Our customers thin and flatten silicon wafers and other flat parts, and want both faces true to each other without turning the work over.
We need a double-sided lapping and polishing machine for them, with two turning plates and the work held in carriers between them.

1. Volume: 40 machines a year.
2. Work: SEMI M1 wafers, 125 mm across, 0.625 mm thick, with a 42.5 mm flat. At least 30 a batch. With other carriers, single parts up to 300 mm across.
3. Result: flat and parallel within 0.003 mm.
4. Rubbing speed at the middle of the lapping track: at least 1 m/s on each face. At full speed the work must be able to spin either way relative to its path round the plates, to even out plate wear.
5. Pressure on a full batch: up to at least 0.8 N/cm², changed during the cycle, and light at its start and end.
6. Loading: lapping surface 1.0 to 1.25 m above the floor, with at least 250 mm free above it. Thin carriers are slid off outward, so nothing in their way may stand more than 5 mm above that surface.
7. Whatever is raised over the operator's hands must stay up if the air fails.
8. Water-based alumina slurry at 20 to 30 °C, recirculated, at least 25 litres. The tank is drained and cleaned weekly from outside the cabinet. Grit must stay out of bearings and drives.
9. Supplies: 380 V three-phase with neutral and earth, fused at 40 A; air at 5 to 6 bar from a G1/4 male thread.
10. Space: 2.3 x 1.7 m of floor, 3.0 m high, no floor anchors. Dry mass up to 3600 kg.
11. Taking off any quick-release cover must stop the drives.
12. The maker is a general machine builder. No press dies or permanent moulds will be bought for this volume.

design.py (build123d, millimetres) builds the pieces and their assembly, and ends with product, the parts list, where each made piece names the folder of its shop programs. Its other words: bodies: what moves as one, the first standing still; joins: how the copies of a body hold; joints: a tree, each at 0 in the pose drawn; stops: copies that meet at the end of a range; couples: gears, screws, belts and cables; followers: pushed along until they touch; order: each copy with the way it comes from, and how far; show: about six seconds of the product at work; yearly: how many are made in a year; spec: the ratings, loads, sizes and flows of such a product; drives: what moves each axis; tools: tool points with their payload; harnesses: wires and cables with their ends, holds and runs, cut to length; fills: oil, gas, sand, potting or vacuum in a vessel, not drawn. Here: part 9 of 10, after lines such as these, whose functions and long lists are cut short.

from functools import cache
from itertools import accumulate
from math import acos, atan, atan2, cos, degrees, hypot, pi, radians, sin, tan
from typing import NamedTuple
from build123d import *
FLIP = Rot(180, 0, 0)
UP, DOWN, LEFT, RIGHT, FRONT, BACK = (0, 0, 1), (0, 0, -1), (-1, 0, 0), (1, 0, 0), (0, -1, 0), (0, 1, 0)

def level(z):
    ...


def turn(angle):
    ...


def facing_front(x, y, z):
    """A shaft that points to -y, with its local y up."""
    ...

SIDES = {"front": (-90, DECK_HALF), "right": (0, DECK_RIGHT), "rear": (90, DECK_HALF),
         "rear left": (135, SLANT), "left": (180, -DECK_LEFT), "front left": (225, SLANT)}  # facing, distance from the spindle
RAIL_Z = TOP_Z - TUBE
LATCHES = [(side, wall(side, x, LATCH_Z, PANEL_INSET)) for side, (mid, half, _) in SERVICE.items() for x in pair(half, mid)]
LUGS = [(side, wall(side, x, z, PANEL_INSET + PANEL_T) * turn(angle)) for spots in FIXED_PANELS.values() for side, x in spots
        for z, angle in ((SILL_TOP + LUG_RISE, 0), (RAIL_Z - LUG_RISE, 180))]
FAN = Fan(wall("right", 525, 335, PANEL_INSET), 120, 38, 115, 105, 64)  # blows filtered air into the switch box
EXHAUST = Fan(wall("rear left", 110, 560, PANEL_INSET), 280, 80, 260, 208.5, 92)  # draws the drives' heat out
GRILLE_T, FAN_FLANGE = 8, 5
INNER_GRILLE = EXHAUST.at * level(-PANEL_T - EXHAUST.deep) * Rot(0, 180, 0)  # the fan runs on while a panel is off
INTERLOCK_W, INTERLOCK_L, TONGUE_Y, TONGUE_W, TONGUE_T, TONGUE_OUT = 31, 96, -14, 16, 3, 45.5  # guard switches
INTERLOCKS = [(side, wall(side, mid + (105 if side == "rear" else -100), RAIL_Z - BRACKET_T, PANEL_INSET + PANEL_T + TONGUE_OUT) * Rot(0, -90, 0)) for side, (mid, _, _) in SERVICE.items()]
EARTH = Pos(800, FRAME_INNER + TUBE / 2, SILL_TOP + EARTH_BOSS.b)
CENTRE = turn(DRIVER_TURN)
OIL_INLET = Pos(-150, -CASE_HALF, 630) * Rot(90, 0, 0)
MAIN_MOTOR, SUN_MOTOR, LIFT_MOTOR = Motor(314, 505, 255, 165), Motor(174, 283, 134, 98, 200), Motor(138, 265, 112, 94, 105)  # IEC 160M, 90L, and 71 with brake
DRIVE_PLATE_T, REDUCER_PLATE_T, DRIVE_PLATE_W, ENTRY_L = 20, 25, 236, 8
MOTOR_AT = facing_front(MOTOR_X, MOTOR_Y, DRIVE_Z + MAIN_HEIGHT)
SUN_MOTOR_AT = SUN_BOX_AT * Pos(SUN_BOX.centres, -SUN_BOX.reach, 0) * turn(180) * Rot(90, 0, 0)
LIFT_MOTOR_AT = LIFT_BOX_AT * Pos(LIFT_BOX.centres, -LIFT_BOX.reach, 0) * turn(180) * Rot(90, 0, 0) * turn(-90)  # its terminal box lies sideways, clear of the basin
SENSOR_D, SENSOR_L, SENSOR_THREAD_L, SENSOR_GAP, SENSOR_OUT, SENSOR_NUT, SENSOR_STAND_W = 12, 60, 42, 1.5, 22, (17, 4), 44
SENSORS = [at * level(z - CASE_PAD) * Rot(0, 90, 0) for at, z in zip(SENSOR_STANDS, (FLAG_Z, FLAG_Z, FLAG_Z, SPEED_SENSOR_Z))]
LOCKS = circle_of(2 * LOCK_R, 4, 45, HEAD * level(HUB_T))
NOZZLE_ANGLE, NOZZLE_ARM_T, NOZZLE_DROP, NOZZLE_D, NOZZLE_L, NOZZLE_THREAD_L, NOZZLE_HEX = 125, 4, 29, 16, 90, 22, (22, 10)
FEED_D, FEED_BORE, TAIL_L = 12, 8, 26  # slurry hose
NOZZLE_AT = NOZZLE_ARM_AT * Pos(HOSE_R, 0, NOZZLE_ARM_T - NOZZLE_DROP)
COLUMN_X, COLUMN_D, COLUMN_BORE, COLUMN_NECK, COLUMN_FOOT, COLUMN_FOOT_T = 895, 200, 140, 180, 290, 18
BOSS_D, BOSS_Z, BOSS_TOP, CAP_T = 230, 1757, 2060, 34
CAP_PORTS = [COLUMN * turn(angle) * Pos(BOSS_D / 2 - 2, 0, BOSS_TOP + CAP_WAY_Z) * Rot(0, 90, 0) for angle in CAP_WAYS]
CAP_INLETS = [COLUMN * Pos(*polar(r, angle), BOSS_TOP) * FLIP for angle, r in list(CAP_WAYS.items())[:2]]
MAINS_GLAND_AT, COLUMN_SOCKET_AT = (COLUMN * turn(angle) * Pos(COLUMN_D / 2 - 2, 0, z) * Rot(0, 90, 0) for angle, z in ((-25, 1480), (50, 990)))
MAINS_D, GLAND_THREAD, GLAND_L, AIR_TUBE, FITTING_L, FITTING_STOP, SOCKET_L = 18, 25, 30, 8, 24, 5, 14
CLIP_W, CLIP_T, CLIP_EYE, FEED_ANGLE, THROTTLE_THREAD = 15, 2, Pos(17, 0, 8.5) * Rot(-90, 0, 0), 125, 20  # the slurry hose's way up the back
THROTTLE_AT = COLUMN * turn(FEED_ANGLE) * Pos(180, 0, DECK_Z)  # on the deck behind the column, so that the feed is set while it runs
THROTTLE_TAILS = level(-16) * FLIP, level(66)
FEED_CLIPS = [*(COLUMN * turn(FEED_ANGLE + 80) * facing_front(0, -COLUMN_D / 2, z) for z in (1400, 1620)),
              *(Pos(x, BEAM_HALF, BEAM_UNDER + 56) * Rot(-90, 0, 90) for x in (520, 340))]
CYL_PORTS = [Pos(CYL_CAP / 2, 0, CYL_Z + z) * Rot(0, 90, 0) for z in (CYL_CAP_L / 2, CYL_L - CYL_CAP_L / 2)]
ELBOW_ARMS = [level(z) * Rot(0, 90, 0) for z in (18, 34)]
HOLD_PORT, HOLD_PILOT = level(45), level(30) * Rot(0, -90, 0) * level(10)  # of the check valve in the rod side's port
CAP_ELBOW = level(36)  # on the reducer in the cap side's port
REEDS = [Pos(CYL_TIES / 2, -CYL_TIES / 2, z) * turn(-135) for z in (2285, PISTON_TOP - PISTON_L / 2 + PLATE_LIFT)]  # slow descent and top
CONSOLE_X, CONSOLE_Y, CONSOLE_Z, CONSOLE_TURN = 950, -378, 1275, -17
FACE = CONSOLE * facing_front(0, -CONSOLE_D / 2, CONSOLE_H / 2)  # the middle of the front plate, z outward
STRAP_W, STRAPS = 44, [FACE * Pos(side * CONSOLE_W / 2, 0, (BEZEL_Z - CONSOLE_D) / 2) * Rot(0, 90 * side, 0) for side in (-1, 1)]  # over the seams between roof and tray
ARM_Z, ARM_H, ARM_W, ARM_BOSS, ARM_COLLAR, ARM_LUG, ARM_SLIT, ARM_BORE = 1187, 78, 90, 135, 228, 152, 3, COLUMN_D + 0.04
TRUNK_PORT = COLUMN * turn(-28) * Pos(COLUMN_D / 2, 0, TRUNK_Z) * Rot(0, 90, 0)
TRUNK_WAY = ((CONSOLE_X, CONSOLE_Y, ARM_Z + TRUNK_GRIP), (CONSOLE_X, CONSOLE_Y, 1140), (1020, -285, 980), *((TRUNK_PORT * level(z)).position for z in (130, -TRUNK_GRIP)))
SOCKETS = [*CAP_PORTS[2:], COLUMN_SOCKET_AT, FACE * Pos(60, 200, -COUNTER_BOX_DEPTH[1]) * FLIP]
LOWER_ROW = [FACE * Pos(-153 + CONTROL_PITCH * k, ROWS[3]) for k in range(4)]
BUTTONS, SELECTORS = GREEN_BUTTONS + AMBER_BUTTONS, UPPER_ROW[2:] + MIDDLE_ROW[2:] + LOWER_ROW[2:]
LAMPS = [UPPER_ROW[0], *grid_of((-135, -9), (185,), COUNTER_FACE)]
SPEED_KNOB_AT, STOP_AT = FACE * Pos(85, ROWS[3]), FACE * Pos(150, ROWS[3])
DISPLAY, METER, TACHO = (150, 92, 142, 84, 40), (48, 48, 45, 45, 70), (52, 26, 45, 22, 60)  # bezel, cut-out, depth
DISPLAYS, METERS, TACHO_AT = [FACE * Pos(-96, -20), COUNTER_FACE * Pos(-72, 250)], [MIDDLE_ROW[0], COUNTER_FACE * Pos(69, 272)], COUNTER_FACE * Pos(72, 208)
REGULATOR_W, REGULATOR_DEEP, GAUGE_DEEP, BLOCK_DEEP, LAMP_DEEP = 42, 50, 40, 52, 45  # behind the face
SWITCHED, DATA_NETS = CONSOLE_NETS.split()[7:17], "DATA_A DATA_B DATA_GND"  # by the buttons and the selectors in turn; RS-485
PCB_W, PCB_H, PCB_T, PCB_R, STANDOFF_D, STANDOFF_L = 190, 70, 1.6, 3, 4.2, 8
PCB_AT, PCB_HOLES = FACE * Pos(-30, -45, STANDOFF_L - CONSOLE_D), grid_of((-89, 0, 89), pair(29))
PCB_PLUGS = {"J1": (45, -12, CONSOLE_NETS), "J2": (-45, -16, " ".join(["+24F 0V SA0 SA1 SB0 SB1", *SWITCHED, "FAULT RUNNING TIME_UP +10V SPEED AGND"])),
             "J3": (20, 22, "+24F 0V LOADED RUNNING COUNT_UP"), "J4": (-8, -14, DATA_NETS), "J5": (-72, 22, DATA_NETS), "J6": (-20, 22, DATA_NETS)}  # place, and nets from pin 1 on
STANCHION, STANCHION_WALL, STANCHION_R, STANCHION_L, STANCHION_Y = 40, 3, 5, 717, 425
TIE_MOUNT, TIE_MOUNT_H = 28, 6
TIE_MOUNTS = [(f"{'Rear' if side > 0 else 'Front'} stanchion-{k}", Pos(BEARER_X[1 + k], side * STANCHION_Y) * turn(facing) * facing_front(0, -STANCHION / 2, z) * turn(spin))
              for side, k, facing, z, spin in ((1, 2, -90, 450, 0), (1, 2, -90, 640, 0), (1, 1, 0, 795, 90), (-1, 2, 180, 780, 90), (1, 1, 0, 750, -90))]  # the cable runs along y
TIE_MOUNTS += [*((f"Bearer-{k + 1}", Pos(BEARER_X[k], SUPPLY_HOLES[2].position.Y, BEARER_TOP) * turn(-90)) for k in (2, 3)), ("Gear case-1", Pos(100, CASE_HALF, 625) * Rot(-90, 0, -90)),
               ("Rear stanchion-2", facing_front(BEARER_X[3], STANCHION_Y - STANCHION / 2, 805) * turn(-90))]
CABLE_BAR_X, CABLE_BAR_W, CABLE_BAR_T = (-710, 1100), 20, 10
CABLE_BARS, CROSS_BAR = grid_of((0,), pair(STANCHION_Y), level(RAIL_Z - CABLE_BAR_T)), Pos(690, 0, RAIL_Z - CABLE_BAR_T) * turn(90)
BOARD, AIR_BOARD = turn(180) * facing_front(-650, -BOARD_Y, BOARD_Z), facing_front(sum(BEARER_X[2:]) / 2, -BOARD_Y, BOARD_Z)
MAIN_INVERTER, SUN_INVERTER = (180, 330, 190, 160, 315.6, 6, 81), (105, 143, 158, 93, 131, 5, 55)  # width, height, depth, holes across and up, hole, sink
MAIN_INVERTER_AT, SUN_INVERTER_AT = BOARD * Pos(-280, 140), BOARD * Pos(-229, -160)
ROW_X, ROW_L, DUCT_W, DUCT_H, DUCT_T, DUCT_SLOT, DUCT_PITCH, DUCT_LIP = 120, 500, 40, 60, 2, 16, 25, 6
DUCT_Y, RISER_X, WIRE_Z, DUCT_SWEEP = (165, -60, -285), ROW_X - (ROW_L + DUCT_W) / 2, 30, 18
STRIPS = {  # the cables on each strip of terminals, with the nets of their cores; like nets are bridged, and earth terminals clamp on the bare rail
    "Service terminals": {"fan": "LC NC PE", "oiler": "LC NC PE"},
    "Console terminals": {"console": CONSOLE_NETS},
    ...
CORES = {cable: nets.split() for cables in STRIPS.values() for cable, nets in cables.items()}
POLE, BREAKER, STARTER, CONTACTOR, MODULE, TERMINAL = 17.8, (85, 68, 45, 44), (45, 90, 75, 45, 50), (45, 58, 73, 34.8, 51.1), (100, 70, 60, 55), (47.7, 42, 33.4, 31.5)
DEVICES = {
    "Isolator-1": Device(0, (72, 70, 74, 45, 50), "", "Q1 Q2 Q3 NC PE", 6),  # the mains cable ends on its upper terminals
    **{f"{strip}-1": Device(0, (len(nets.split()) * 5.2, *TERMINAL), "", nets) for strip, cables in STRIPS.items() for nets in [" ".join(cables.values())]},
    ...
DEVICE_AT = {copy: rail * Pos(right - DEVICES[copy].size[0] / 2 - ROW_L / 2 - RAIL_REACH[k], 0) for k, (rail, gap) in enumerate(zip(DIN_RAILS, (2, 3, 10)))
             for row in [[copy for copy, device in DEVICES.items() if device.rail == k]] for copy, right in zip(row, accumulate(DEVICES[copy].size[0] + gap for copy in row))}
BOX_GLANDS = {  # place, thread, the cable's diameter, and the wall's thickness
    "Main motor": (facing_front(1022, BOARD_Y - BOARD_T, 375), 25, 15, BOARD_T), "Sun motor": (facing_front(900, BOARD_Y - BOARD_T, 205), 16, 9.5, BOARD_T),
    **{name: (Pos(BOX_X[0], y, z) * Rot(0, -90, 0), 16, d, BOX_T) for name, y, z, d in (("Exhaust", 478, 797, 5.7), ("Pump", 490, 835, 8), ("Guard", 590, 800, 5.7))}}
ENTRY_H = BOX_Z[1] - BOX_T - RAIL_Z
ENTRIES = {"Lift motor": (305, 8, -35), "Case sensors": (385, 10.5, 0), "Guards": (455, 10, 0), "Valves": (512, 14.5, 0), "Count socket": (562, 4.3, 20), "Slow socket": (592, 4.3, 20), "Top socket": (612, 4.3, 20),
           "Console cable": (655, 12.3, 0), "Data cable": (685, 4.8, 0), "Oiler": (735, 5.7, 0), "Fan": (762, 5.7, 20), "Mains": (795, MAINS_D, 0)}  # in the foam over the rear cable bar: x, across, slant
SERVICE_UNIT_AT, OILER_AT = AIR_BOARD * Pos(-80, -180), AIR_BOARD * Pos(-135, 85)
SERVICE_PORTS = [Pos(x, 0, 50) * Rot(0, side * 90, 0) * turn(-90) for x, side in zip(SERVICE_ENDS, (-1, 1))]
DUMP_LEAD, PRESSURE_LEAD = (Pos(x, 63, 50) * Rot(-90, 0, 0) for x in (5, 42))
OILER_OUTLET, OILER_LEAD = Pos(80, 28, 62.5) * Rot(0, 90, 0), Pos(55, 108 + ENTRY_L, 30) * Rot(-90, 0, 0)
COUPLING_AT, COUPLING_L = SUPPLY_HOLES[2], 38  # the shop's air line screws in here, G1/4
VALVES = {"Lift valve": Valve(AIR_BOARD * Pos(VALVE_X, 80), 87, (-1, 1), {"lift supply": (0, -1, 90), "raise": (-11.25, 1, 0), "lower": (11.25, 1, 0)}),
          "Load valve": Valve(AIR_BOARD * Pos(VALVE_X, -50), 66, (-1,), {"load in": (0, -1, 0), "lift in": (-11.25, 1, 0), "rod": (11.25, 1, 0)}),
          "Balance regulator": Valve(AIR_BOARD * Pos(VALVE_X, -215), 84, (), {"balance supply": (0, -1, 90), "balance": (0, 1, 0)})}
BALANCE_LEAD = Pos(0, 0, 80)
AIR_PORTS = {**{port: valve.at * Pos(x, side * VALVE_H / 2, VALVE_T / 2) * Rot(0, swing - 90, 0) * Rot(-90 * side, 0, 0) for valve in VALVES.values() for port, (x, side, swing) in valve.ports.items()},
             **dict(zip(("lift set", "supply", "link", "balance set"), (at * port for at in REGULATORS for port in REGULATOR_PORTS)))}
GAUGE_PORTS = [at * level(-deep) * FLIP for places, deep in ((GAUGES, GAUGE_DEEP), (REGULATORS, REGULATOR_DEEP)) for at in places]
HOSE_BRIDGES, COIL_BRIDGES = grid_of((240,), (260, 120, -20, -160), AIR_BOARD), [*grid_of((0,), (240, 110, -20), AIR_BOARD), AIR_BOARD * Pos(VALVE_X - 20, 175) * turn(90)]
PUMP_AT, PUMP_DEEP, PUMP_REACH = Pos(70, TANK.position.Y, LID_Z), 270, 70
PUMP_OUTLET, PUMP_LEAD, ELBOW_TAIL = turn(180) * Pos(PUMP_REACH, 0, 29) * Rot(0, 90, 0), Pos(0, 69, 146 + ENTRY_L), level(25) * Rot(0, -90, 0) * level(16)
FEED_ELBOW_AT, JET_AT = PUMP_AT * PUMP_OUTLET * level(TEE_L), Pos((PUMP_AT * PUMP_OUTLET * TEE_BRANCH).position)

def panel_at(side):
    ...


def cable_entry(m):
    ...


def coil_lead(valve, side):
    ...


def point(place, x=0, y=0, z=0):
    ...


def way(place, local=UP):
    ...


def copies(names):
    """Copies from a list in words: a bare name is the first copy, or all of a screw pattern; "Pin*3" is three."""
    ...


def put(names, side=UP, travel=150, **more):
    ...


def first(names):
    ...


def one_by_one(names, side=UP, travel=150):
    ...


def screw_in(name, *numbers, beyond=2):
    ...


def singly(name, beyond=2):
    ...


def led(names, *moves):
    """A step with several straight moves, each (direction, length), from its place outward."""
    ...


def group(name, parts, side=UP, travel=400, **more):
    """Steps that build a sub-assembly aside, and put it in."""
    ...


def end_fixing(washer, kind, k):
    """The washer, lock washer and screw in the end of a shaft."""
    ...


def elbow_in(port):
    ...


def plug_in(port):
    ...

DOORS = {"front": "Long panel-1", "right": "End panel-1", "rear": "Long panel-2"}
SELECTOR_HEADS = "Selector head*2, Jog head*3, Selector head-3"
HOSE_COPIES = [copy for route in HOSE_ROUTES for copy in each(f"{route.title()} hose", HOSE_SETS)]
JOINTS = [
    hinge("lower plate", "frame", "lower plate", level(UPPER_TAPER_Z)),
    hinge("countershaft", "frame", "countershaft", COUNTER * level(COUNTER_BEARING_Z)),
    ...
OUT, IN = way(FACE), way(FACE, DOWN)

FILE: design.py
WORK_STEPS = [
    put("Ring drum", UP, 500), put("Bearing cover", UP, 500), screw_in("Drum screw"),
    *group("table", [first("Plate table"), put("Drive pin*3")]), screw_in("Table screw"),
    *one_by_one("Ring segment*6"), screw_in("Segment screw"), put("Sun seat", UP, 300), screw_in("Sun seat screw"), put("Centre seal", UP, 200), put("Sun gear", UP, 300), screw_in("Sun gear screw"),
    put("Driver key", way(CENTRE, RIGHT), 30), put("Driver drum", UP, 200), *end_fixing("End washer-1", "End", 1), put("Lower plate", UP, 400), put("Face plug*4", UP, 30), put("Splash guard", UP, 450),
    put("Carrier*5", UP, 250), put("Wafer*35", UP, 250),
    *group("upper plate", [
        first("Upper plate"), put("Plate flange"), screw_in("Plate flange screw"), put("Plate barb*32"), put("Plate handle*4, Plate eye*2"),
        *(step for k, at in enumerate(LOCKS, 1) for step in group(f"lock {k}", [
            first(f"Lock arm-{k}"), put(f"Lock roller-{k}", way(at, LEFT), 30), put(f"Lock bracket-{k}", DOWN), put(f"Lock pin-{k}", way(at, FRONT), 70)])),
        screw_in("Lock screw"), put("Hanger post*6"), put("Hanger plate"), *group("slurry ring", [first("Slurry ring"), put("Ring barb*32", DOWN)]), screw_in("Post screw"),
        {"put": HOSE_COPIES, "in_place": "threaded"},
        *group("swivel", [first("Swivel stem"), put("Swivel bearing inner, Swivel bearing outer", DOWN), put("Swivel nut", DOWN), put("Swivel housing", UP, 250), put("Swivel spacer", DOWN)]),
        screw_in("Swivel screw"), put("Cover disc"), screw_in("Disc screw")])]
BRIDGE_STEPS = [
    put("Column"), screw_in("Column screw"), put("Console arm", UP, 900), screw_in("Arm screw"), {"put": ["Cable trunk-1"], "in_place": "threaded"},
    *group("pillar", [first("Pillar foot"), put("Pillar"), put("Pillar cap")]), screw_in("Pillar screw"),
    put("Beam", UP, 350), screw_in("Beam screw"),
    *group("column cap", [first("Column cap"), *(put([copy], way(at), 30) for copy, at in zip(copies("Cap fitting*2, Sensor socket*2, Cap fitting-3, Cap fitting-4"), CAP_PORTS + CAP_INLETS))]),
    screw_in("Column cap screw"), put("Beam cover"), screw_in("Beam cover screw"),
    put("Beam eye*2", DOWN, 40), {"put": copies("Long chain hook, Short chain hook"), "in_place": "opened"},
    *group("nozzle", [first("Nozzle arm"), put("Feed nozzle"), put("Nozzle nut", DOWN)], travel=100), put("Rod nut", UP, 40),
    *group("cylinder", [first("Cylinder body, Cylinder rod"), put("Reed switch*2", way(REEDS[0], RIGHT), 40), put("Holding valve, Cap reducer", RIGHT), put("Cylinder elbow", RIGHT),
                        put("Cylinder flange", DOWN, 600), screw_in("Cylinder screw")], travel=600),
    screw_in("Cylinder flange screw"), *(put([copy], way(at), 45) for copy, at in zip(copies("Sensor socket-3, Mains gland, Throttle valve, Hose clip*4"), [COLUMN_SOCKET_AT, MAINS_GLAND_AT, THROTTLE_AT, *FEED_CLIPS])),
    *singly("Hose clip screw")]
CONSOLE_STEPS = [
    *group("console", [first("Console back"), put("Console tray", DOWN), put("Console roof", UP, 200), put("Console bezel", OUT), put("Board standoff*6", IN, 20),
                       put("Console board", OUT, 300), screw_in("Console board screw"), put("Beacon foot"), put("Beacon nut", DOWN, 30)], OUT),
    led("Console screw", (UP, 40), (OUT, 300)),
    *group("counter box", [
        first("Counter chassis"), put("Text display-2, Blue screen", OUT), put("Counter-2, Counter window-2", OUT), put("Speed meter, Speed meter window", OUT),
        put("Lamp head-2, Red lens-2", OUT), put("Lamp head-3, Green lens", OUT), put("Display clamp-2, Counter clamp-2, Speed meter clamp, Lamp body-2, Lamp body-3", IN, 80),
        put("Sensor socket-4", IN), put("Socket nut", OUT, 40)], travel=100),
    led("Counter box screw", (DOWN, 40), (OUT, 300)), put("Counter hood", UP, 160), screw_in("Hood screw"), put("Face gasket", OUT),
    *group("console face", [
        first("Console face"), put("Text display-1, Grey screen", OUT), put("Counter-1, Counter window-1", OUT), put("Lamp head-1, Red lens-1", OUT),
        *(put([f"Button head-{k}", cap], OUT) for k, cap in enumerate(copies("Green button*2, Amber button*2"), 1)),
        put(SELECTOR_HEADS, OUT), put("Selector handle*6", OUT),
        put("Speed control head, Speed knob", OUT), put("Stop button head, Stop mushroom", OUT), *(put(f"Gauge case-{k}, Gauge dial-{k}, Gauge pointer-{k}", OUT) for k in (1, 2)),
        put("Display clamp-1, Counter clamp-1, Lamp body-1, Button block*3, Halt block, Selector block*6, Speed control body, Stop button block, Gauge clamp*2", IN),
        *(step for k, ports in enumerate((("lift set", "supply"), ("link", "balance set")), 1) for step in group(f"regulator {k}", [first(f"Regulator body-{k}"), *map(plug_in, ports)], IN)),
        put("Gauge fitting*4", IN, 30), put("Regulator nut*2", OUT), put("Regulator knob*2", OUT)], OUT),
    screw_in("Face screw"), *(put(f"Console strap-{k}", way(at), 20) for k, at in enumerate(STRAPS, 1)), *singly("Strap screw")]
PANEL_STEPS = [
    led("Switchgear cover", (BACK, 8), (LEFT, 14), (DOWN, 15), (BACK, 200)), led("Inverter cover", (BACK, 8), (RIGHT, 450)), screw_in("Box cover screw"),
    *(step for n, (side, panel) in enumerate(DOORS.items(), 1) for numbers, inside in [((2 * n - 1, 2 * n), way(panel_at(side), DOWN))] for step in (
        {"group": f"{side} panel", "steps": [first(panel), *(put(f"Latch body-{k}, Latch lever-{k}", way(panel_at(side))) for k in numbers),
                                             put([f"{part}-{k}" for k in numbers for part in ("Latch clamp", "Tongue stud")], inside), put(f"Guard tongue-{n}", inside),
                                             put([f"Tongue nut-{k}" for k in numbers], inside)]},
        {**led(f"@{side} panel", (UP, 20), (way(panel_at(side)), 200)),
         "turn": {**{word: joint[word] for joint in JOINTS if joint["name"] == f"{side} panel" for word in ("at", "axis")}, "angle": 15}})),
    *(led(f"Latch cam-{k}", (way(at, DOWN), 70), (DOWN, 15), (FRONT if side == "right" else RIGHT, 1400)) for k, (side, at) in enumerate(LATCHES, 1)),  # set to their keepers through the open corners
    *group("fan panel", [first("Rear corner panel"), put("Isolator plate", BACK, 30), put("Isolator nut", FRONT, 30),
                         put("Fan frame, Fan rotor", LEFT), put("Fan grille", RIGHT), screw_in("Fan screw"), put("Fan nut*4", LEFT, 30)], (1, 1, 0)),
    put("Isolator handle", BACK, 260),
    *group("supply panel", [first("Front corner panel"), put("Air coupling", RIGHT, 60), put("Coupling nut", LEFT, 60)], (1, -1, 0)), put("Front slant panel", (-1, -1, 0)), put("Nose panel", LEFT),
    *group("exhaust panel", [first("Rear slant panel"), put("Exhaust fan frame, Exhaust fan rotor", (1, -1, 0)), put("Exhaust grille", (-1, 1, 0)), screw_in("Exhaust screw"),
                             put("Exhaust grille-2", (1, -1, 0)), screw_in("Inner grille screw"),
                             *(led(f"Exhaust nut-{n + k}, Exhaust nut-{n + k + 2}", (way(at, DOWN), 25), (side, 60), (way(EXHAUST.at, DOWN), 100))
                               for n, at in ((0, EXHAUST.at), (4, INNER_GRILLE)) for k, side in ((1, DOWN), (2, UP)))], (-1, 1, 0)),
    *(step for side in SIDES for numbers in [[k for k, (s, _) in enumerate(LUGS, 1) if s == side]]
      for step in (put([f"Panel washer-{k}" for k in numbers], way(panel_at(side)), 30), screw_in("Panel screw", *numbers)))]


# ================================================================ wires and hoses
END_L = {"ferrule": 5, "ring": 11, "screw": 2, "M8": 30, "D-sub": 34, "Micro-Fit": 8, "pluggable": 10}
PLUG_MOUTH = {"D-sub": 12, "Micro-Fit": 10, "pluggable": 9}  # over the board
CORE_COLOURS = {"1": "brown", "2": "black", "3": "grey", "LC": "brown", "N": "blue", "NC": "blue", "PE": "green-yellow", "+24V": "brown", "0V": "blue", "DATA_A": "green", "DATA_B": "yellow",
                "BUS_A": "green", "BUS_B": "yellow"}
CIRCUITS = {"L": (10, 29), "Q": (10, 29), "A": (10, 29), "B": (10, 27), "M": (6, 22), "C": (1.5, 5), "S": (1.5, 3.4), "D": (1.5, 0.8), "H": (1.5, 0.8), "E": (1.5, 0.5), "P": (1.5, 0.5)}  # three-phase: mm2, A
NETS = {**{f"{circuit}{k}": (mm2, "black", amps) for circuit, (mm2, amps) in CIRCUITS.items() for k in (1, 2, 3)}, "LC": (1.5, "red", 1.6), "N": (10, "blue", 1.6), "NC": (1.5, "blue", 1.6),
        "PE": (10, "green-yellow", 0), "PE/sun": (2.5, "green-yellow", 0), "PE/supply": (1.5, "green-yellow", 0), "SAFE_24V": (0.75, "blue", 0.8),
        "+24V": (0.75, "blue", 1), "+24F": (0.5, "red", 0.7), "0V": (0.75, "white", 1)}
SIGNAL = 0.5, "blue", 0.15


def end(copy, by, place, z=0, **more):
    return {"on": copy, "by": by, "at": point(place, z=z), "out": way(place), **more}


def row_end(copy, place, pitch, by="ferrule"):
    return end(copy, by, place, row=way(place, RIGHT), pitch=pitch)


def device_end(copy, side, start, count):
    """Terminals that stand side by side on the upper (1) or lower (-1) face of a unit on the rails."""
    device = DEVICES[copy]
    (w, h, *_), poles = device.size, len((side > 0 and device.above or device.below).split())
    return row_end(copy, DEVICE_AT[copy] * Pos(w * ((start + count / 2) / poles - 0.5), side * h / 2, WIRE_Z + device.rise) * Rot(-90 * side, 0, 0), w / poles)


def strip_end(*cables):
    strip = next(strip for strip in STRIPS if cables[0] in STRIPS[strip])
    before = list(STRIPS[strip])[:list(STRIPS[strip]).index(cables[0])]
    return {**device_end(f"{strip}-1", 1, *(sum(len(CORES[cable]) for cable in some) for some in (before, cables))), "fitted_in_place": True}


def inverter_end(name, x, over_sink, pitch, by="ferrule"):
    at, (_, h, _, _, _, hole, sink) = (MAIN_INVERTER_AT, MAIN_INVERTER) if name == "Main" else (SUN_INVERTER_AT, SUN_INVERTER)
    return row_end(f"{name} inverter-1", at * facing_front(x, (5 * hole - h) / 2, sink + over_sink), pitch, by)


def board_end(ref, by):
    x, y, _ = PCB_PLUGS[ref]
    return {"board": "Console board-1", "ref": ref, "by": by, "at": point(PCB_AT, x, y, PCB_T + PLUG_MOUTH[by.split()[0]]), "out": OUT}


def air_end(port, arm=0):
    return end(elbow_in(port), "fitting", AIR_PORTS[port] * ELBOW_ARMS[arm], FITTING_STOP)


def tie(copy, at, along):
    return {"tie": copy, "at": list(at), "along": list(along)}


def mount_tie(k, d):
    _, at = TIE_MOUNTS[k - 1]
    return tie(f"Tie mount-{k}", point(at, z=TIE_MOUNT_H + (d + 1) / 2), way(at, BACK))


def bar_tie(bar, s, side, d, along):
    """A tie for a bundle d across on one side of the front (1) or rear (2) cable bar, or of the cross bar (0), at s along it."""
    middle = Vector(point((CROSS_BAR, *CABLE_BARS)[bar], s, 0, CABLE_BAR_T / 2))
    return tie(f"Cable bar-{bar}" if bar else "Cross bar-1", middle + Vector(side) * ((CABLE_BAR_T if side[2] else CABLE_BAR_W) + d + 1) / 2, along)


def entry(name):
    """The foam on the rear cable bar grips a harness where it leaves the switch box."""
    x, _, slant = ENTRIES[name]
    return grip("Entry foam-1", Pos(x, STANCHION_Y, RAIL_Z + ENTRY_H / 2) * turn(slant), toward=FRONT)


def over_bar(name, terminals):
    """From the terminals over the plate's upper edge to the bar behind it."""
    x, y, _ = terminals["at"]
    return [(0.8 * x + 0.2 * ENTRIES[name][0], y - 2, RAIL_Z + 2), entry(name)]


def grip(copy, place, z=0, toward=UP):
    return {"by": copy, "at": point(place, z=z), "along": way(place, toward)}


def through(name):
    return grip(f"{name} gland-1", BOX_GLANDS[name][0], GLAND_L / 2)


def fan_lead(copy, fan):
    return end(copy, "lead", fan.at * Pos(0, fan.bore / 2 + 2, -fan.deep / 2 - FAN_FLANGE) * Rot(-90, 0, 0))


def free_length(a, points, b, radius):
    """From an end or hold, by the points, to the next; each corner is rounded."""
    def mouth(station, sign):
        out = Vector(station["out"]) if "out" in station else Vector(station["along"]) * sign
        return Vector(station["at"]) + out * END_L.get(station.get("by", "none").split()[0], 0), out

    (start, ahead), (finish, back) = mouth(a, 1), mouth(b, -1)
    corners = [start, *map(Vector, points), finish]
    corners = [start, start + ahead * min(radius, (corners[1] - start).length / 3), *corners[1:-1], finish + back * min(radius, (corners[-2] - finish).length / 3), finish]
    legs = [q - p for p, q in zip(corners, corners[1:])]
    bends = [radians(min(90, p.get_angle(q))) for p, q in zip(legs, legs[1:])]
    return round(sum(leg.length for leg in legs) - sum(radius * (2 * tan(bend / 2) - bend) for bend in bends) + 0.5)


def loom(name, ends, ways, radius, wires=(), cables=(), after=None, **style):
    """A harness that branches like a tree. Each way leads from the first end, by points and holds, to the end that it is listed under; where ways part there is a breakout."""
    holds, runs = {}, []

    def lay(start, points, left):
        forks = {}
        for station, *onward in left:
            forks.setdefault(str(station), (station, []))[1].append(onward)
        if len(forks) > 1 and points:
            before = points[-2] if len(points) > 1 else {**ends, **holds}[start]["at"]
            return lay(start, points[:-1], [[{"at": points[-1], "along": list((Vector(points[-1]) - Vector(before)).normalized())}, *onward] for onward in left])
        for station, onward in forks.values():
            if not isinstance(station, (str, dict)):
                lay(start, [*points, list(station)], onward)
                continue
            stop = station if isinstance(station, str) else f"hold {len(holds) + 1}"
            a, b = {**ends, **holds}[start], ends.get(stop, station)
            turns = [q for p, q, r in zip([a["at"], *points], points, [*points[1:], b["at"]]) if (Vector(q) - Vector(p)).get_angle(Vector(r) - Vector(q)) > 0.1]
            runs.append({"via": [start, free_length(a, turns, b, radius), *turns, stop], **style})
            if stop not in ends:
                holds[stop] = station
                lay(stop, [], onward)

    lay(next(iter(ends)), [], [[*stations, stop] for stop, stations in ways.items()])
    return {word: value for word, value in {"name": name, "after": after, "ends": ends, "holds": holds, "runs": runs, "wires": list(wires), "cables": list(cables)}.items() if value}


def cable(kind, d, a, b, nets=(), start=0):
    cores = [[net, str(start + k), str(k), CORE_COLOURS.get(net[-1] if net[:-1] in CIRCUITS and net[-1].isdigit() else net, "black"), NETS.get(net, SIGNAL)[2]] for k, net in enumerate(nets, 1)]
    return {"kind": kind, "d": d, "from": a, "to": b, **({"cores": cores} if cores else {})}


def line(name, kind, d, a, b, stations, nets=(), **more):
    """A harness of one cable or hose."""
    return loom(name, {"a": a, "b": b}, {"b": stations}, (6 if "screened" in kind else 4) * d, cables=[cable(kind, d, "a", "b", nets)], **more)


def hanging(name, kind, d, a, b, length, *points):
    """A cable or hose that hangs free between its ends."""
    return {"name": name, "ends": {"a": a, "b": b}, "runs": [{"via": ["a", length, *map(list, points), "b"]}], "cables": [cable(kind, d, "a", "b")]}


def field(name, legs, after="Earth screw-1", **style):
    """Cables that leave one strip of terminals together; each leg gives the cable's kind and diameter, its far end, and its way there."""
    terminals, starts = strip_end(*legs), [0, *accumulate(len(CORES[leg]) for leg in legs)]
    bundle = hypot(*(d for (_, d), _, _ in legs.values())) * (1.2 if len(legs) > 1 else 1)
    return loom(name, {"terminals": terminals, **{leg: far for leg, (_, far, _) in legs.items()}}, {leg: [*over_bar(name, terminals), *stations] for leg, (_, _, stations) in legs.items()},
                3 * max(d for (_, d), _, _ in legs.values()) + bundle, cables=[cable(*kind, "terminals", leg, CORES[leg], start) for (leg, (kind, _, _)), start in zip(legs.items(), starts)], after=after, **style)


def chained(pins, sizes=NETS):
    """Wires that lead each net from pin to pin, in the order of the ends."""
    nets = {}
    for name, listed in pins.items():
        for k, net in enumerate(listed, 1):
            nets.setdefault(net, []).append(f"{name}.{k}")
    return [[net.partition("/")[0], a, b, f"{mm2} mm2 {colour}", amps] for net, on in nets.items() if net for mm2, colour, amps in [sizes.get(net) or sizes.get(net.partition("/")[0], SIGNAL)] for a, b in zip(on, on[1:])]


def up_riser(y):
    """From the earth boss into the riser's foot, and up it to the last breakout under the height y."""
    return [(800, 662, 168), (798, 645, 130), point(BOARD, RISER_X, -385, 60), point(BOARD, RISER_X, -350, WIRE_Z), *(point(BOARD, RISER_X, v, WIRE_Z) for v in range(DUCT_Y[-1] - 2 * DUCT_PITCH, min(y, DUCT_Y[1] + 1), DUCT_PITCH))]


def panel_wiring():
    ends, ways, pins = {"frame": end("Earth boss-1", "ring M8", EARTH * turn(-90) * Rot(0, 90, 0), row=list(UP))}, {}, {"frame": ["PE/frame"]}

    def branch(name, terminals, nets, stations):
        ends[name], pins[name], ways[name] = terminals, nets, stations

    for name, x, over_sink, pitch, y, nets in (("Main", 45, 15, 12, -60, "B1 B2 B3 PE/main"), ("Main", 55, 50, 5, -35, "0V MAIN_RUN MAIN_SET +24V MAIN_READY SAFE_24V"),
                                               ("Sun", -5, 15, 8, -285, "C1 C2 C3 PE/sun"), ("Sun", 20, 40, 5, -260, "0V SUN_RUN SUN_BACK SUN_SET +24V SUN_READY SAFE_24V")):
        terminals = inverter_end(name, x, over_sink, pitch)
        u, _, z = point(BOARD.inverse(), *terminals["at"])
        branch(f"{name} inverter {'control' if '0V' in nets else 'supply'}", terminals, nets.split(),
               [*up_riser(y), point(BOARD, RISER_X - 1, y, WIRE_Z), point(BOARD, RISER_X - DUCT_W, y, WIRE_Z), point(BOARD, u, y, z)])
    for copy, device in DEVICES.items():
        for side, listed in ((1, device.above.split()), (-1, device.below.split())):
            earths = iter({"Isolator-1": ("mains",), "Earth terminals-1": ("mains", "frame", "main", "sun", "supply"), "Control supply-1": ("supply",)}.get(copy, ()))
            nets = [next((f"PE/{to}" for to in earths), "") if net == "PE" else net * (net not in listed[:k]) for k, net in enumerate(listed)]
            bunches = (len(nets) + 5) // 6
            for start, stop in ((len(nets) * k // bunches, len(nets) * (k + 1) // bunches) for k in range(bunches)):
                terminals, y = device_end(copy, side, start, stop - start), DUCT_Y[device.rail - (side > 0)]
                u = point(BOARD.inverse(), *terminals["at"])[0]
                slot = ROW_X + DUCT_PITCH * round((u - ROW_X) / DUCT_PITCH)
                branch(f"{copy[:-2] if f'{copy[:-2]}-2' not in DEVICES else copy} {'above' if side > 0 else 'below'} {start + 1}", terminals, nets[start:stop], [
                    *up_riser(y), point(BOARD, RISER_X + 1, y, WIRE_Z), *(point(BOARD, x - DUCT_SWEEP, y, WIRE_Z) for x in range(ROW_X - ROW_L // 2 + DUCT_PITCH, slot + 1, DUCT_PITCH)),
                    *(point(BOARD, slot - back, y - side * out, WIRE_Z) for back, out in ((DUCT_SWEEP / 2 + 1, 0.5), (0, DUCT_SWEEP / 2 + 1), (0, DUCT_PITCH)) if slot > ROW_X - ROW_L / 2)])
    return loom("Panel wiring", ends, ways, 15, chained(pins), after="Main inverter screw-1", dressed=True)


def console_wiring(name, ends, stem, controls, after):
    """Ends on the backs of controls, each with its copy, place, depth and nets, and the height of the spine that it hangs on; the stem leads from the first end up to the spines."""
    pins, ways, (x0, y0, z) = {name: nets.split() for name, (_, nets) in ends.items()}, {}, stem[-1]
    ends = {name: terminals for name, (terminals, _) in ends.items()}
    for copy, at, deep, nets, spine in controls:
        ends[copy], pins[copy] = row_end(copy, at * level(-deep) * FLIP * turn(90 * ("block" in copy)), 20 / len(nets.split()), "screw"), nets.split()
        x, y, _ = point(FACE.inverse(), *ends[copy]["at"])
        side = 1 if x > x0 else -1
        ways[copy] = [point(FACE, *p) for p in (*stem, *((x0, v, z) for v in range(y0 + 10, spine - 10, 10)), (x0 + side, spine, z),
                                                *((u, spine, z) for u in range(x0 + 15 * side, round(x) - 9 * side, 5 * side)), (x, spine + (1 if y > spine else -1), z), (x, y, z))]
    return loom(name, ends, ways, 8, chained(pins, {"+24F": NETS["+24F"], "0V": (0.5, "white", 0.7)}), after=after, dressed=True, cover="ties")


def air_loop(name, a, b, aside=(0, 0, 0), after="Valve screw-1", high=7 * AIR_TUBE):
    """A short hose between two fittings that point the same way."""
    start, finish, out = Vector(a["at"]), Vector(b["at"]), Vector(a["out"])
    top = max(start.dot(out), finish.dot(out)) + high
    return line(name, *AIR_HOSE, a, b, [tuple(p + (q - p) / 4 + out * (top - (p + (q - p) / 4).dot(out)) + aside) for p, q in ((start, finish), (finish, start))], after=after)


def in_column(x, y, *heights):
    return [(COLUMN_X + x, y, z) for z in heights]


def to_column(lane):
    return [(630, 250 + lane, 846), bar_tie(0, 150 + lane, UP, SENSOR_CABLE[1], (0.6, -0.8, 0)), (800, 50 + lane / 2, 830), *in_column(-35, 20 + lane / 2, 900, 930)]


def in_trunk(x, y):
    """From the column through the trunk into the console, beside their centre line."""
    port, knee, heel, neck = (Vector(p) for p in TRUNK_WAY[:0:-1])
    aside = Vector(way(TRUNK_PORT, BACK)) * x + Vector(0, 0, y)
    return [tuple(port + aside), tuple(port * 0.45 + knee * 0.55 + aside), tuple(knee * 0.5 + heel * 0.5 + Vector(x, 0, y)), tuple(heel * 0.6 + neck * 0.4 + Vector(x, 0, y)),
            *((CONSOLE_X + x, CONSOLE_Y + y, z) for z in (ARM_Z, CONSOLE_Z + 10))]


AIR_HOSE, SENSOR_CABLE, COIL_CABLE, GUARD_CABLE, SERVICE_CABLE, MOTOR_CABLE, DATA_CABLE = (
    ("blue PU hose", AIR_TUBE), ("grey 3x0.25 cable", 4.3), ("grey 2x0.5 cable", 5), ("yellow 4x0.5 cable", 5.7), ("black 3x0.75 cable", 5.7), ("grey 4x1.5 cable", 8), ("violet 3x0.25 screened cable", 4.8))
SOCKET_ENDS = [end(f"Sensor socket-{k}", "M8 3", at, SOCKET_L) for k, at in enumerate(SOCKETS, 1)]
SOCKET_LEADS = [end(f"Sensor socket-{k}", "lead", at * FLIP, 8) for k, at in enumerate(SOCKETS, 1)]
REED_ENDS = [end(f"Reed switch-{k}", "lead", at * Pos(18, 3) * FLIP, 16) for k, at in enumerate(REEDS, 1)]
SENSOR_ENDS = [end(f"Proximity sensor-{k}", "lead", at, SENSOR_L - SENSOR_OUT) for k, at in enumerate(SENSORS, 1)]
GUARD_ENDS = [end(f"Interlock-{k}", "screw", at * facing_front(0, -INTERLOCK_L, INTERLOCK_W / 2)) for k, (_, at) in enumerate(INTERLOCKS, 1)]
CAP_ENDS = [end(f"Cap fitting-{k}", "fitting", at, FITTING_STOP) for k, at in enumerate(CAP_PORTS[:2] + CAP_INLETS, 1)]
GAUGE_ENDS = [end(f"Gauge fitting-{k}", "fitting", at, FITTING_STOP) for k, at in enumerate(GAUGE_PORTS, 1)]
COIL_ENDS = [end(f"{name}-1", "lead", valve.at * coil_lead(valve, side)) for name, valve in VALVES.items() for side in valve.coils]
DATA_ENDS = [row_end(f"Text display-{k}", at * Pos(-40, 0, -DISPLAY[4]) * FLIP, 3.81, "pluggable 3.81 3") for k, at in enumerate(DISPLAYS, 1)]
BUS_PLUG, BUS_NETS = (3.81, "pluggable 3.81 3"), ("BUS_A", "BUS_B", "BUS_GND")
THROTTLE_ENDS = [end("Throttle valve-1", "fitting", THROTTLE_AT * at, TAIL_L / 2) for at in THROTTLE_TAILS]
TO_AIR_PLATE = [(480, 340, 825), (620, 260, 805), *(bar_tie(0, y, DOWN, 14.5, FRONT) for y in (130, -170)), (700, -340, 810), bar_tie(1, 730, UP, 14.5, (0.6, -0.8, 0)), (752, -470, 815),
                tie("Air plate-1", point(COIL_BRIDGES[0], z=7.7), DOWN)]
TO_LOAD_VALVE = [*TO_AIR_PLATE, tie("Air plate-1", point(COIL_BRIDGES[1], z=6.3), DOWN)]
TO_LOWER_VALVES = [*TO_LOAD_VALVE, tie("Air plate-1", point(COIL_BRIDGES[2], z=5.5), DOWN)]
TO_FRONT_GUARDS = [(430, 340, 835), (590, 220, 820), bar_tie(0, 40, LEFT, 10, FRONT), bar_tie(0, -260, LEFT, 10, FRONT)]
HARNESSES = [
    hanging("Lowering air", *AIR_HOSE, end("Cylinder elbow-1", "fitting", CYL_PORTS[1] * CAP_ELBOW * ELBOW_ARMS[1], FITTING_STOP), CAP_ENDS[0], 1090, (180, 20, 2350), (255, 50, 2140), (420, 75, 2040), (620, 80, 2045)),
    hanging("Pilot air", *AIR_HOSE, end("Cylinder elbow-1", "fitting", CYL_PORTS[1] * CAP_ELBOW * ELBOW_ARMS[0], FITTING_STOP), end("Holding valve-1", "fitting", CYL_PORTS[0] * HOLD_PILOT, FITTING_STOP), 528, (128, 25, 2370)),
    hanging("Lifting air", *AIR_HOSE, end("Holding valve-1", "fitting", CYL_PORTS[0] * HOLD_PORT, FITTING_STOP), CAP_ENDS[1], 655, (300, 10, 2085), (450, 20, 2048), (620, 25, 2050)),
    hanging("Slow switch", *SENSOR_CABLE, REED_ENDS[0], SOCKET_ENDS[1], 825, (110, -95, 2185), (216, -90, 2094), (350, -85, 2032), (600, -88, 2035)),
    hanging("Top switch", *SENSOR_CABLE, REED_ENDS[1], SOCKET_ENDS[0], 897, (105, -92, 2380), (195, -60, 2260), (310, -40, 2165), (425, -30, 2095), (600, -30, 2050)),
    hanging("Counter signal", "grey 3x0.5 cable", 6, SOCKET_ENDS[3], SOCKET_ENDS[2], 900, (1080, -70, 1550), (1105, 70, 1390), (1110, 130, 1250), (1085, 160, 1100), (1040, 155, 1015)),

    panel_wiring(),
    line("Mains", "black 5x10 cable", MAINS_D, {**device_end("Isolator-1", 1, 0, 5), "fitted_in_place": True}, {"by": "open", "at": [1260, 460, 10], "out": [-0.6, -0.8, 0]}, [
        (795, 485, 843), entry("Mains"), (770, 340, 848), bar_tie(0, 240, RIGHT, MAINS_D, FRONT), (770, 130, 805), *in_column(0, 40, 880, 1000), *in_column(-10, 10, 1380), grip("Mains gland-1", MAINS_GLAND_AT, GLAND_L / 2),
        (1065, -100, 1450), (1075, -115, 1350), (1085, -95, 1230), (1135, -38, 1030), (1164, -14, 915), (1165, -15, 506), (1168, 35, 245), (1185, 250, 50)], "L1 L2 L3 N PE".split(), after="Mains gland-1"),
    line("Main motor", "orange 4x6 screened cable", 15, inverter_end("Main", -60, 40, 12), end("Main motor case-1", "screw", MOTOR_AT * cable_entry(MAIN_MOTOR), ENTRY_L),
         [(1005, 562, 385), through("Main motor"), (1030, 350, 385), (1045, 280, 455), (1090, 100, 505), (1075, -5, 507)], "M1 M2 M3 PE".split(), after="Earth screw-1"),

    line("Sun motor", "orange 4x1.5 screened cable", 9.5, inverter_end("Sun", -36, 55, 8), end("Sun motor case-1", "screw", SUN_MOTOR_AT * cable_entry(SUN_MOTOR), ENTRY_L), [
        (910, 552, 210), through("Sun motor"), (900, 355, 215), (905, 360, 320), mount_tie(1, 9.5), mount_tie(2, 9.5), (830, 400, 795), mount_tie(3, 9.5),
        *(bar_tie(2, x, DOWN, 9.5, LEFT) for x in (240, -80, -420)), (-540, 380, 730), (-540, 200, 520)], "S1 S2 S3 PE".split(), after="Earth screw-1"),
    field("Lift motor", {"lift": (MOTOR_CABLE, end("Lift motor case-1", "screw", LIFT_MOTOR_AT * cable_entry(LIFT_MOTOR), ENTRY_L),
                                  [(260, 385, 845), *(bar_tie(2, x, UP, 8, LEFT) for x in (150, -135, -420)), (-520, 380, 840), (-548, 240, 765), (-546, 130, 640), (-545, 38, 640)])}),
    line("Pump", *MOTOR_CABLE, strip_end("pump"), end("Slurry pump-1", "screw", PUMP_AT * PUMP_LEAD), [(310, 485, 832), through("Pump"), (140, 505, 825), (75, 595, 710)], CORES["pump"], after="@tank"),
    line("Exhaust fan", *SERVICE_CABLE, strip_end("exhaust"), fan_lead("Exhaust fan frame-1", EXHAUST),
         [(294, 478, 796), through("Exhaust"), (170, 460, 810), *(bar_tie(2, x, BACK, 5.7, LEFT) for x in (80, -230, -530)), (-630, 470, 800)], CORES["exhaust"], after="Earth screw-1"),
    line("Fan", *SERVICE_CABLE, strip_end("fan"), fan_lead("Fan frame-1", FAN),
         [*over_bar("Fan", strip_end("fan")), (785, 380, 845), (880, 390, 812), mount_tie(9, 5.7), (1050, 402, 800), (1090, 470, 750), (1120, 520, 500)], CORES["fan"], after="Earth screw-1"),
    field("Oiler", {"oiler": (SERVICE_CABLE, end("Oiler-1", "screw", OILER_AT * OILER_LEAD), [(745, 250, 800), *(bar_tie(0, y, RIGHT, 5.7, FRONT) for y in (60, -300)), (695, -425, 846), (680, -475, 810)])}),
    field("Top socket", {"top": (SENSOR_CABLE, SOCKET_LEADS[0], [*to_column(12), *in_column(-40, -14, 1950, 2000), (COLUMN_X - 55, -8, BOSS_TOP + 10)])}, "@column cap"),
    field("Slow socket", {"slow": (SENSOR_CABLE, SOCKET_LEADS[1], [*to_column(0), *in_column(-40, -26, 1950, 2000), (COLUMN_X - 53, -21, BOSS_TOP + 10)])}, "@column cap"),
    field("Count socket", {"count": (SENSOR_CABLE, SOCKET_LEADS[2], [*to_column(-12), (COLUMN_X + 20, 28, 985)])}, "Sensor socket-3"),
    field("Case sensors", {"high": (SENSOR_CABLE, SENSOR_ENDS[0], [(325, 340, 780)]),
                           "low": (SENSOR_CABLE, SENSOR_ENDS[1], [(300, 385, 830), bar_tie(2, 160, FRONT, 7.5, LEFT), bar_tie(2, -200, FRONT, 4.3, LEFT), (-300, 350, 780)]),
                           "work": (SENSOR_CABLE, SENSOR_ENDS[2], [(300, 385, 830), bar_tie(2, 160, FRONT, 7.5, LEFT), (105, 395, 780)]),
                           "speed": (SENSOR_CABLE, SENSOR_ENDS[3], [(370, 330, 835), (450, 190, 808)])}),
    field("Valves", {"raise": (COIL_CABLE, COIL_ENDS[0], TO_AIR_PLATE),
                     "lower": (COIL_CABLE, COIL_ENDS[1], [*TO_AIR_PLATE, point(AIR_BOARD, 25, 190, 5), tie("Air plate-1", point(COIL_BRIDGES[3], z=3), RIGHT), point(AIR_BOARD, 160, 168, 8)]),
                     "load": (COIL_CABLE, COIL_ENDS[2], TO_LOAD_VALVE),
                     "balance": (SENSOR_CABLE, end("Balance regulator-1", "lead", VALVES["Balance regulator"].at * BALANCE_LEAD), [*TO_LOWER_VALVES, point(AIR_BOARD, 10, -90, 10), point(AIR_BOARD, 70, -190, 110)]),
                     "pressure": (COIL_CABLE, end("Air service unit-1", "lead", SERVICE_UNIT_AT * PRESSURE_LEAD), [*TO_LOWER_VALVES, point(AIR_BOARD, -18, -72, 28)]),
                     "dump": (COIL_CABLE, end("Air service unit-1", "lead", SERVICE_UNIT_AT * DUMP_LEAD), [*TO_LOWER_VALVES, point(AIR_BOARD, -15, -68, 15), point(AIR_BOARD, -65, -78, 42)])},
          "Service unit screw-1", cover="ties"),
    field("Guards", {"front": (GUARD_CABLE, GUARD_ENDS[0], [*TO_FRONT_GUARDS, (650, -380, 835), *(bar_tie(1, x, BACK, 5.7, LEFT) for x in (520, 220)), (110, -480, 770), (75, -660, 690)]),
                     "right": (GUARD_CABLE, GUARD_ENDS[1], [*TO_FRONT_GUARDS, (700, -370, 800), mount_tie(4, 5.7), (1040, -320, 750), (1090, -140, 690)])}, "Interlock screw-6"),
    line("Rear guard", *GUARD_CABLE, strip_end("rear"), GUARD_ENDS[2], [(415, 495, 815), (330, 585, 805), through("Guard"), (165, 600, 780), (90, 670, 690)], CORES["rear"], after="Interlock screw-6"),

    field("Console cable", {"console": (("grey 25x0.5 cable", 12.3), board_end("J1", "D-sub 25"), [
        (630, 300, 848), bar_tie(0, 195, UP, 12.3, (0.6, -0.8, 0)), (800, 80, 815), *in_column(-5, 10, 890, 930), *in_trunk(-8, 12), point(FACE, 15, -75, -115)])}, "Console screw-1"),
    line("Data cable", *DATA_CABLE, row_end("Controller-1", DEVICE_AT["Controller-1"] * Pos(-30, 0, 7.5 + MODULE[1]), 2.77, "D-sub 9"), board_end("J4", "pluggable 3.81 3"), [
        (680, 600, 600), (675, 540, 780), (683, 490, 845), entry("Data cable"), bar_tie(0, 345, UP, 4.8, (0.3, -0.95, 0)), (810, 100, 835), *in_column(-15, 30, 890, 940), *in_trunk(-15, -5),
        point(FACE, -35, -75, -140)], DATA_NETS.split(), after="Console screw-1"),
    line("Inverter bus", *DATA_CABLE, row_end("Controller-1", DEVICE_AT["Controller-1"] * Pos(25, -15, 7.5 + MODULE[1]), *BUS_PLUG), inverter_end("Main", 60, 80, *BUS_PLUG),
         [(632, 595, 528), (720, 605, 455), (810, 609, 425), (868, 609, 425)], BUS_NETS, after="Duct cover-7"),
    line("Inverter link", *DATA_CABLE, inverter_end("Main", 5, 80, *BUS_PLUG), inverter_end("Sun", 25, 75, *BUS_PLUG),
         [(927, 615, 420), (930, 622, 300), (925, 620, 205), (856, 580, 205)], BUS_NETS, after="Duct cover-7"),
    line("Counter box data", *DATA_CABLE, board_end("J6", "pluggable 3.81 3"), DATA_ENDS[1],
         [point(FACE, *p) for p in ((-50, 10, -155), (-42, 130, -122), (-42, 180, -122), (-100, 245, -110))], DATA_NETS.split(), after="Counter box screw-1"),
    line("Display data", *DATA_CABLE, board_end("J5", "pluggable 3.81 3"), DATA_ENDS[0], [point(FACE, *p) for p in ((-100, 10, -155), (-120, 65, -130), (-145, 15, -90))], DATA_NETS.split(), after="Face gasket-1"),
    console_wiring("Counter box wiring", {"board": (board_end("J3", "Micro-Fit 2x3"), PCB_PLUGS["J3"][2])}, [(-10, -23, -160), (-25, 110, -110), (-25, 170, -110)], [
        ("Lamp body-2", LAMPS[1], LAMP_DEEP, "LOADED 0V", 225), ("Lamp body-3", LAMPS[2], LAMP_DEEP, "RUNNING 0V", 205), ("Text display-2", DISPLAYS[1], DISPLAY[4], "+24F 0V", 225),
        ("Counter-2", METERS[1] * Pos(0, 12), METER[4], "+24F 0V COUNT_UP", 255)], "Counter box screw-1"),
    console_wiring("Pulse wiring", {"socket": (SOCKET_LEADS[3], " ".join(CORES["count"]))}, [(60, 200, -170), (25, 172, -130), (25, 172, -100), (25, 185, -100)], [
        ("Speed meter-1", TACHO_AT, TACHO[4], "+24V 0V PULSE", 230), ("Counter-2", METERS[1] * Pos(0, -12), METER[4], "PULSE", 240)], "Counter box screw-1"),
    console_wiring("Face wiring", {"board": (board_end("J2", "Micro-Fit 2x11"), PCB_PLUGS["J2"][2])}, [(-75, -61, -160), (-120, -130, -150), (-70, -140, -95), (-28, -140, -95), (-28, -110, -95)], [
        ("Text display-1", DISPLAYS[0], DISPLAY[4], "+24F 0V", 0), ("Counter-1", METERS[0], METER[4], "+24F 0V RUNNING TIME_UP", -14), ("Lamp body-1", LAMPS[0], LAMP_DEEP, "FAULT 0V", -14),
        *((copy, at, BLOCK_DEEP, f"+24F {net}", -14 if at.position.Z > LOWER_ROW[0].position.Z + 1 else -80)
          for copy, at, net in zip(copies("Button block*3, Halt block, Selector block*6"), [*(at * Pos(-10, 0) for at in BUTTONS), *SELECTORS], SWITCHED)),
        ("Speed control body-1", SPEED_KNOB_AT, LAMP_DEEP, "+10V SPEED AGND", -80), ("Stop button block-1", STOP_AT * Pos(5, 0), BLOCK_DEEP, "SA0 SA1 SB0 SB1", -80)], "Regulator knob-1"),

    line("Oil feed", "white PA hose", AIR_TUBE, end("Oiler-1", "fitting", OILER_AT * OILER_OUTLET, 12.5), end("Oil inlet-1", "fitting", OIL_INLET, FITTING_STOP),
         [(765, -510, 690), (700, -505, 800), (520, -480, 835), *(bar_tie(1, x, FRONT, AIR_TUBE, LEFT) for x in (400, 60)), (-90, -490, 760), (-145, -470, 645)], after="Mounting plate screw-5"),
    *(line(name, *AIR_HOSE, a, air_end(port), [
        *(point(AIR_BOARD, *p) for p in low), *(tie("Air plate-1", point(at, lane, 0, 4.5), UP) for at in HOSE_BRIDGES[:ties][::-1]), (1030 + lane, -475, 815),
        bar_tie(1, 1012 + 1.5 * lane, UP, AIR_TUBE, (-0.6, 0.8, 0)),
        (935 + lane, -230, 800), *in_column(15 + lane, -30 + lane, 880, 930), *in_trunk(10 + lane, -10 + lane), *(point(FACE, *p) for p in high)], after="Face gasket-1")
      for name, a, port, lane, ties, low, high in (
          ("Lift air", air_end("lift supply"), "lift set", -9, 2, [(210, 50, 8)], [(-50, -40, -135), (-90, 70, -135)]),
          ("Supply air", end("Service fitting-1", "fitting", SERVICE_UNIT_AT * SERVICE_PORTS[1], FITTING_STOP), "supply", 0, 3, [(78, -158, 48), (125, -118, 40), (205, -112, 10)], [(5, -40, -125), (5, 70, -140)]),
          ("Balance air", air_end("balance supply"), "balance set", 9, 4, [(230, -242, 8)], [(70, -50, -135), (155, 60, -135)]))),
    line("Shop air", *AIR_HOSE, end("Air inlet-1", "fitting", SERVICE_UNIT_AT * SERVICE_PORTS[0] * ELBOW_ARMS[0], FITTING_STOP), end("Air coupling-1", "fitting", COUPLING_AT * FLIP, COUPLING_L - FITTING_L + FITTING_STOP),
         [(462, -530, 150), mount_tie(6, AIR_TUBE), mount_tie(7, AIR_TUBE), (1010, -554, 140), (1045, -554, 220)], after="@supply panel"),
    air_loop("Regulator link", air_end("supply", 1), air_end("link"), (0, 0, -25), "Gauge fitting-1"),
    air_loop("Lift gauge", GAUGE_ENDS[2], GAUGE_ENDS[0], (0, 0, 20), "Gauge fitting-1"), air_loop("Balance gauge", GAUGE_ENDS[3], GAUGE_ENDS[1], (0, 0, 20), "Gauge fitting-1"),
    air_loop("Raising link", air_end("raise"), air_end("lift in"), (-15, 0, 0)),
    air_loop("Balance link", air_end("balance"), air_end("load in"), high=9 * AIR_TUBE),
    line("Rod side", *AIR_HOSE, air_end("rod"), CAP_ENDS[3], [(876, -540, 505), (868, -555, 640), (845, -500, 835), bar_tie(1, 800, UP, AIR_TUBE, (-0.6, 0.8, 0)), (810, -150, 810), *in_column(-50, -10, 900), *in_column(-55, 7, 1950)], after="@column cap"),
    line("Cap side", *AIR_HOSE, air_end("lower"), CAP_ENDS[2], [(895, -520, 640), (925, -505, 800), bar_tie(1, 895, UP, AIR_TUBE, (-0.6, 0.8, 0)), (855, -170, 800), *in_column(-30, -30, 900), *in_column(-30, 12, 1950)], after="@column cap"),
    line("Slurry riser", "clear PVC hose", FEED_D, end("Feed elbow-1", "fitting", FEED_ELBOW_AT * ELBOW_TAIL, TAIL_L / 2), THROTTLE_ENDS[0], [
        (-70, 520, 640), (-20, 400, 660), mount_tie(8, FEED_D), (330, 385, 720), mount_tie(5, FEED_D), (730, 280, 745), (790, 152, 790)]),
    line("Slurry feed", "clear PVC hose", FEED_D, THROTTLE_ENDS[1], end("Feed nozzle-1", "fitting", NOZZLE_AT, NOZZLE_HEX[1] + TAIL_L / 2), [
        (795, 125, 1230),
        *(grip(f"Hose clip-{k}", at * CLIP_EYE) for k, at in enumerate(FEED_CLIPS[:2], 1)), (800, 118, 1780), (690, 115, 1940),
        *(grip(f"Hose clip-{k}", at * CLIP_EYE) for k, at in enumerate(FEED_CLIPS[2:], 3)), (100, 150, 2005), (-70, 205, 1900), (-160, 240, 1740)]),
]

# Drive: at 1475 rpm of the main motor (50.5 Hz), belt, reducer and gears turn the lower plate at 50 rpm, the ring gear at 17, and the upper plate at 18 against them; the sun follows at 30.
# The rated 1650 N m is that of the whole train, taken at the lower plate. The upper plate presses by its weight, which at a friction of 0.3 drags with 455 N m at each plate.
# Supply: 380 V three-phase with neutral and earth, 29 A, through the isolator and the main breaker. Behind the control breaker, 230 V: both fans, oiler, and the supply of 24 V DC, 2.5 A.
# Behind the main contactor: the inverter of the main motor, 11 kW; then behind the motor breaker that of the sun motor, 1.5 kW, the lift motor with its brake, 0.12 kW, on a starter
# and the interlocked reversing contactor, and the pump, 120 W, on a starter and the small contactor.
# The stop button and the three guards lie in both channels of the safety relay. Its first contact, SAFE, holds the main contactor. Its second, SAFE_24V, holds the inverters'
# torque-off inputs and the dump valve, and alone feeds the controller's outputs to valves and contactors. Only the reset switch resets it, through the main contactor's mirror contact.
# A reset starts nothing: the ring's switches spring back, and the controller runs the pump again only once its selector has been off.
# The halt button opens its line, so a broken core or a loose plug stops the drives too.
# A bus joins both inverters to the controller: their parameters and trip codes, and the sun's direction, are set and read on the console's display with the cabinet shut.
# The controller reads buttons, selectors, counters, sensors, reed and pressure switches, and works inverters, contactors, valves, lamps and displays.
# Air, 6 bar: coupling, service unit with shut-off and dump valve, then both regulators on the console: the first for the lift valve, the second for the balance regulator.
# The load valve joins the rod side to the one or the other. The holding valve, in the cylinder's port, lets air out only while the lift valve's lowering line is under pressure.
# The cap side gets 0.2 bar against the seals' drag, so the plate sinks by its weight, while lower and start are both held; from the slow switch on, the balance regulator sets it down.

product = {
    "name": "Double-sided lapping and polishing machine 16B",
    "yearly": 40,
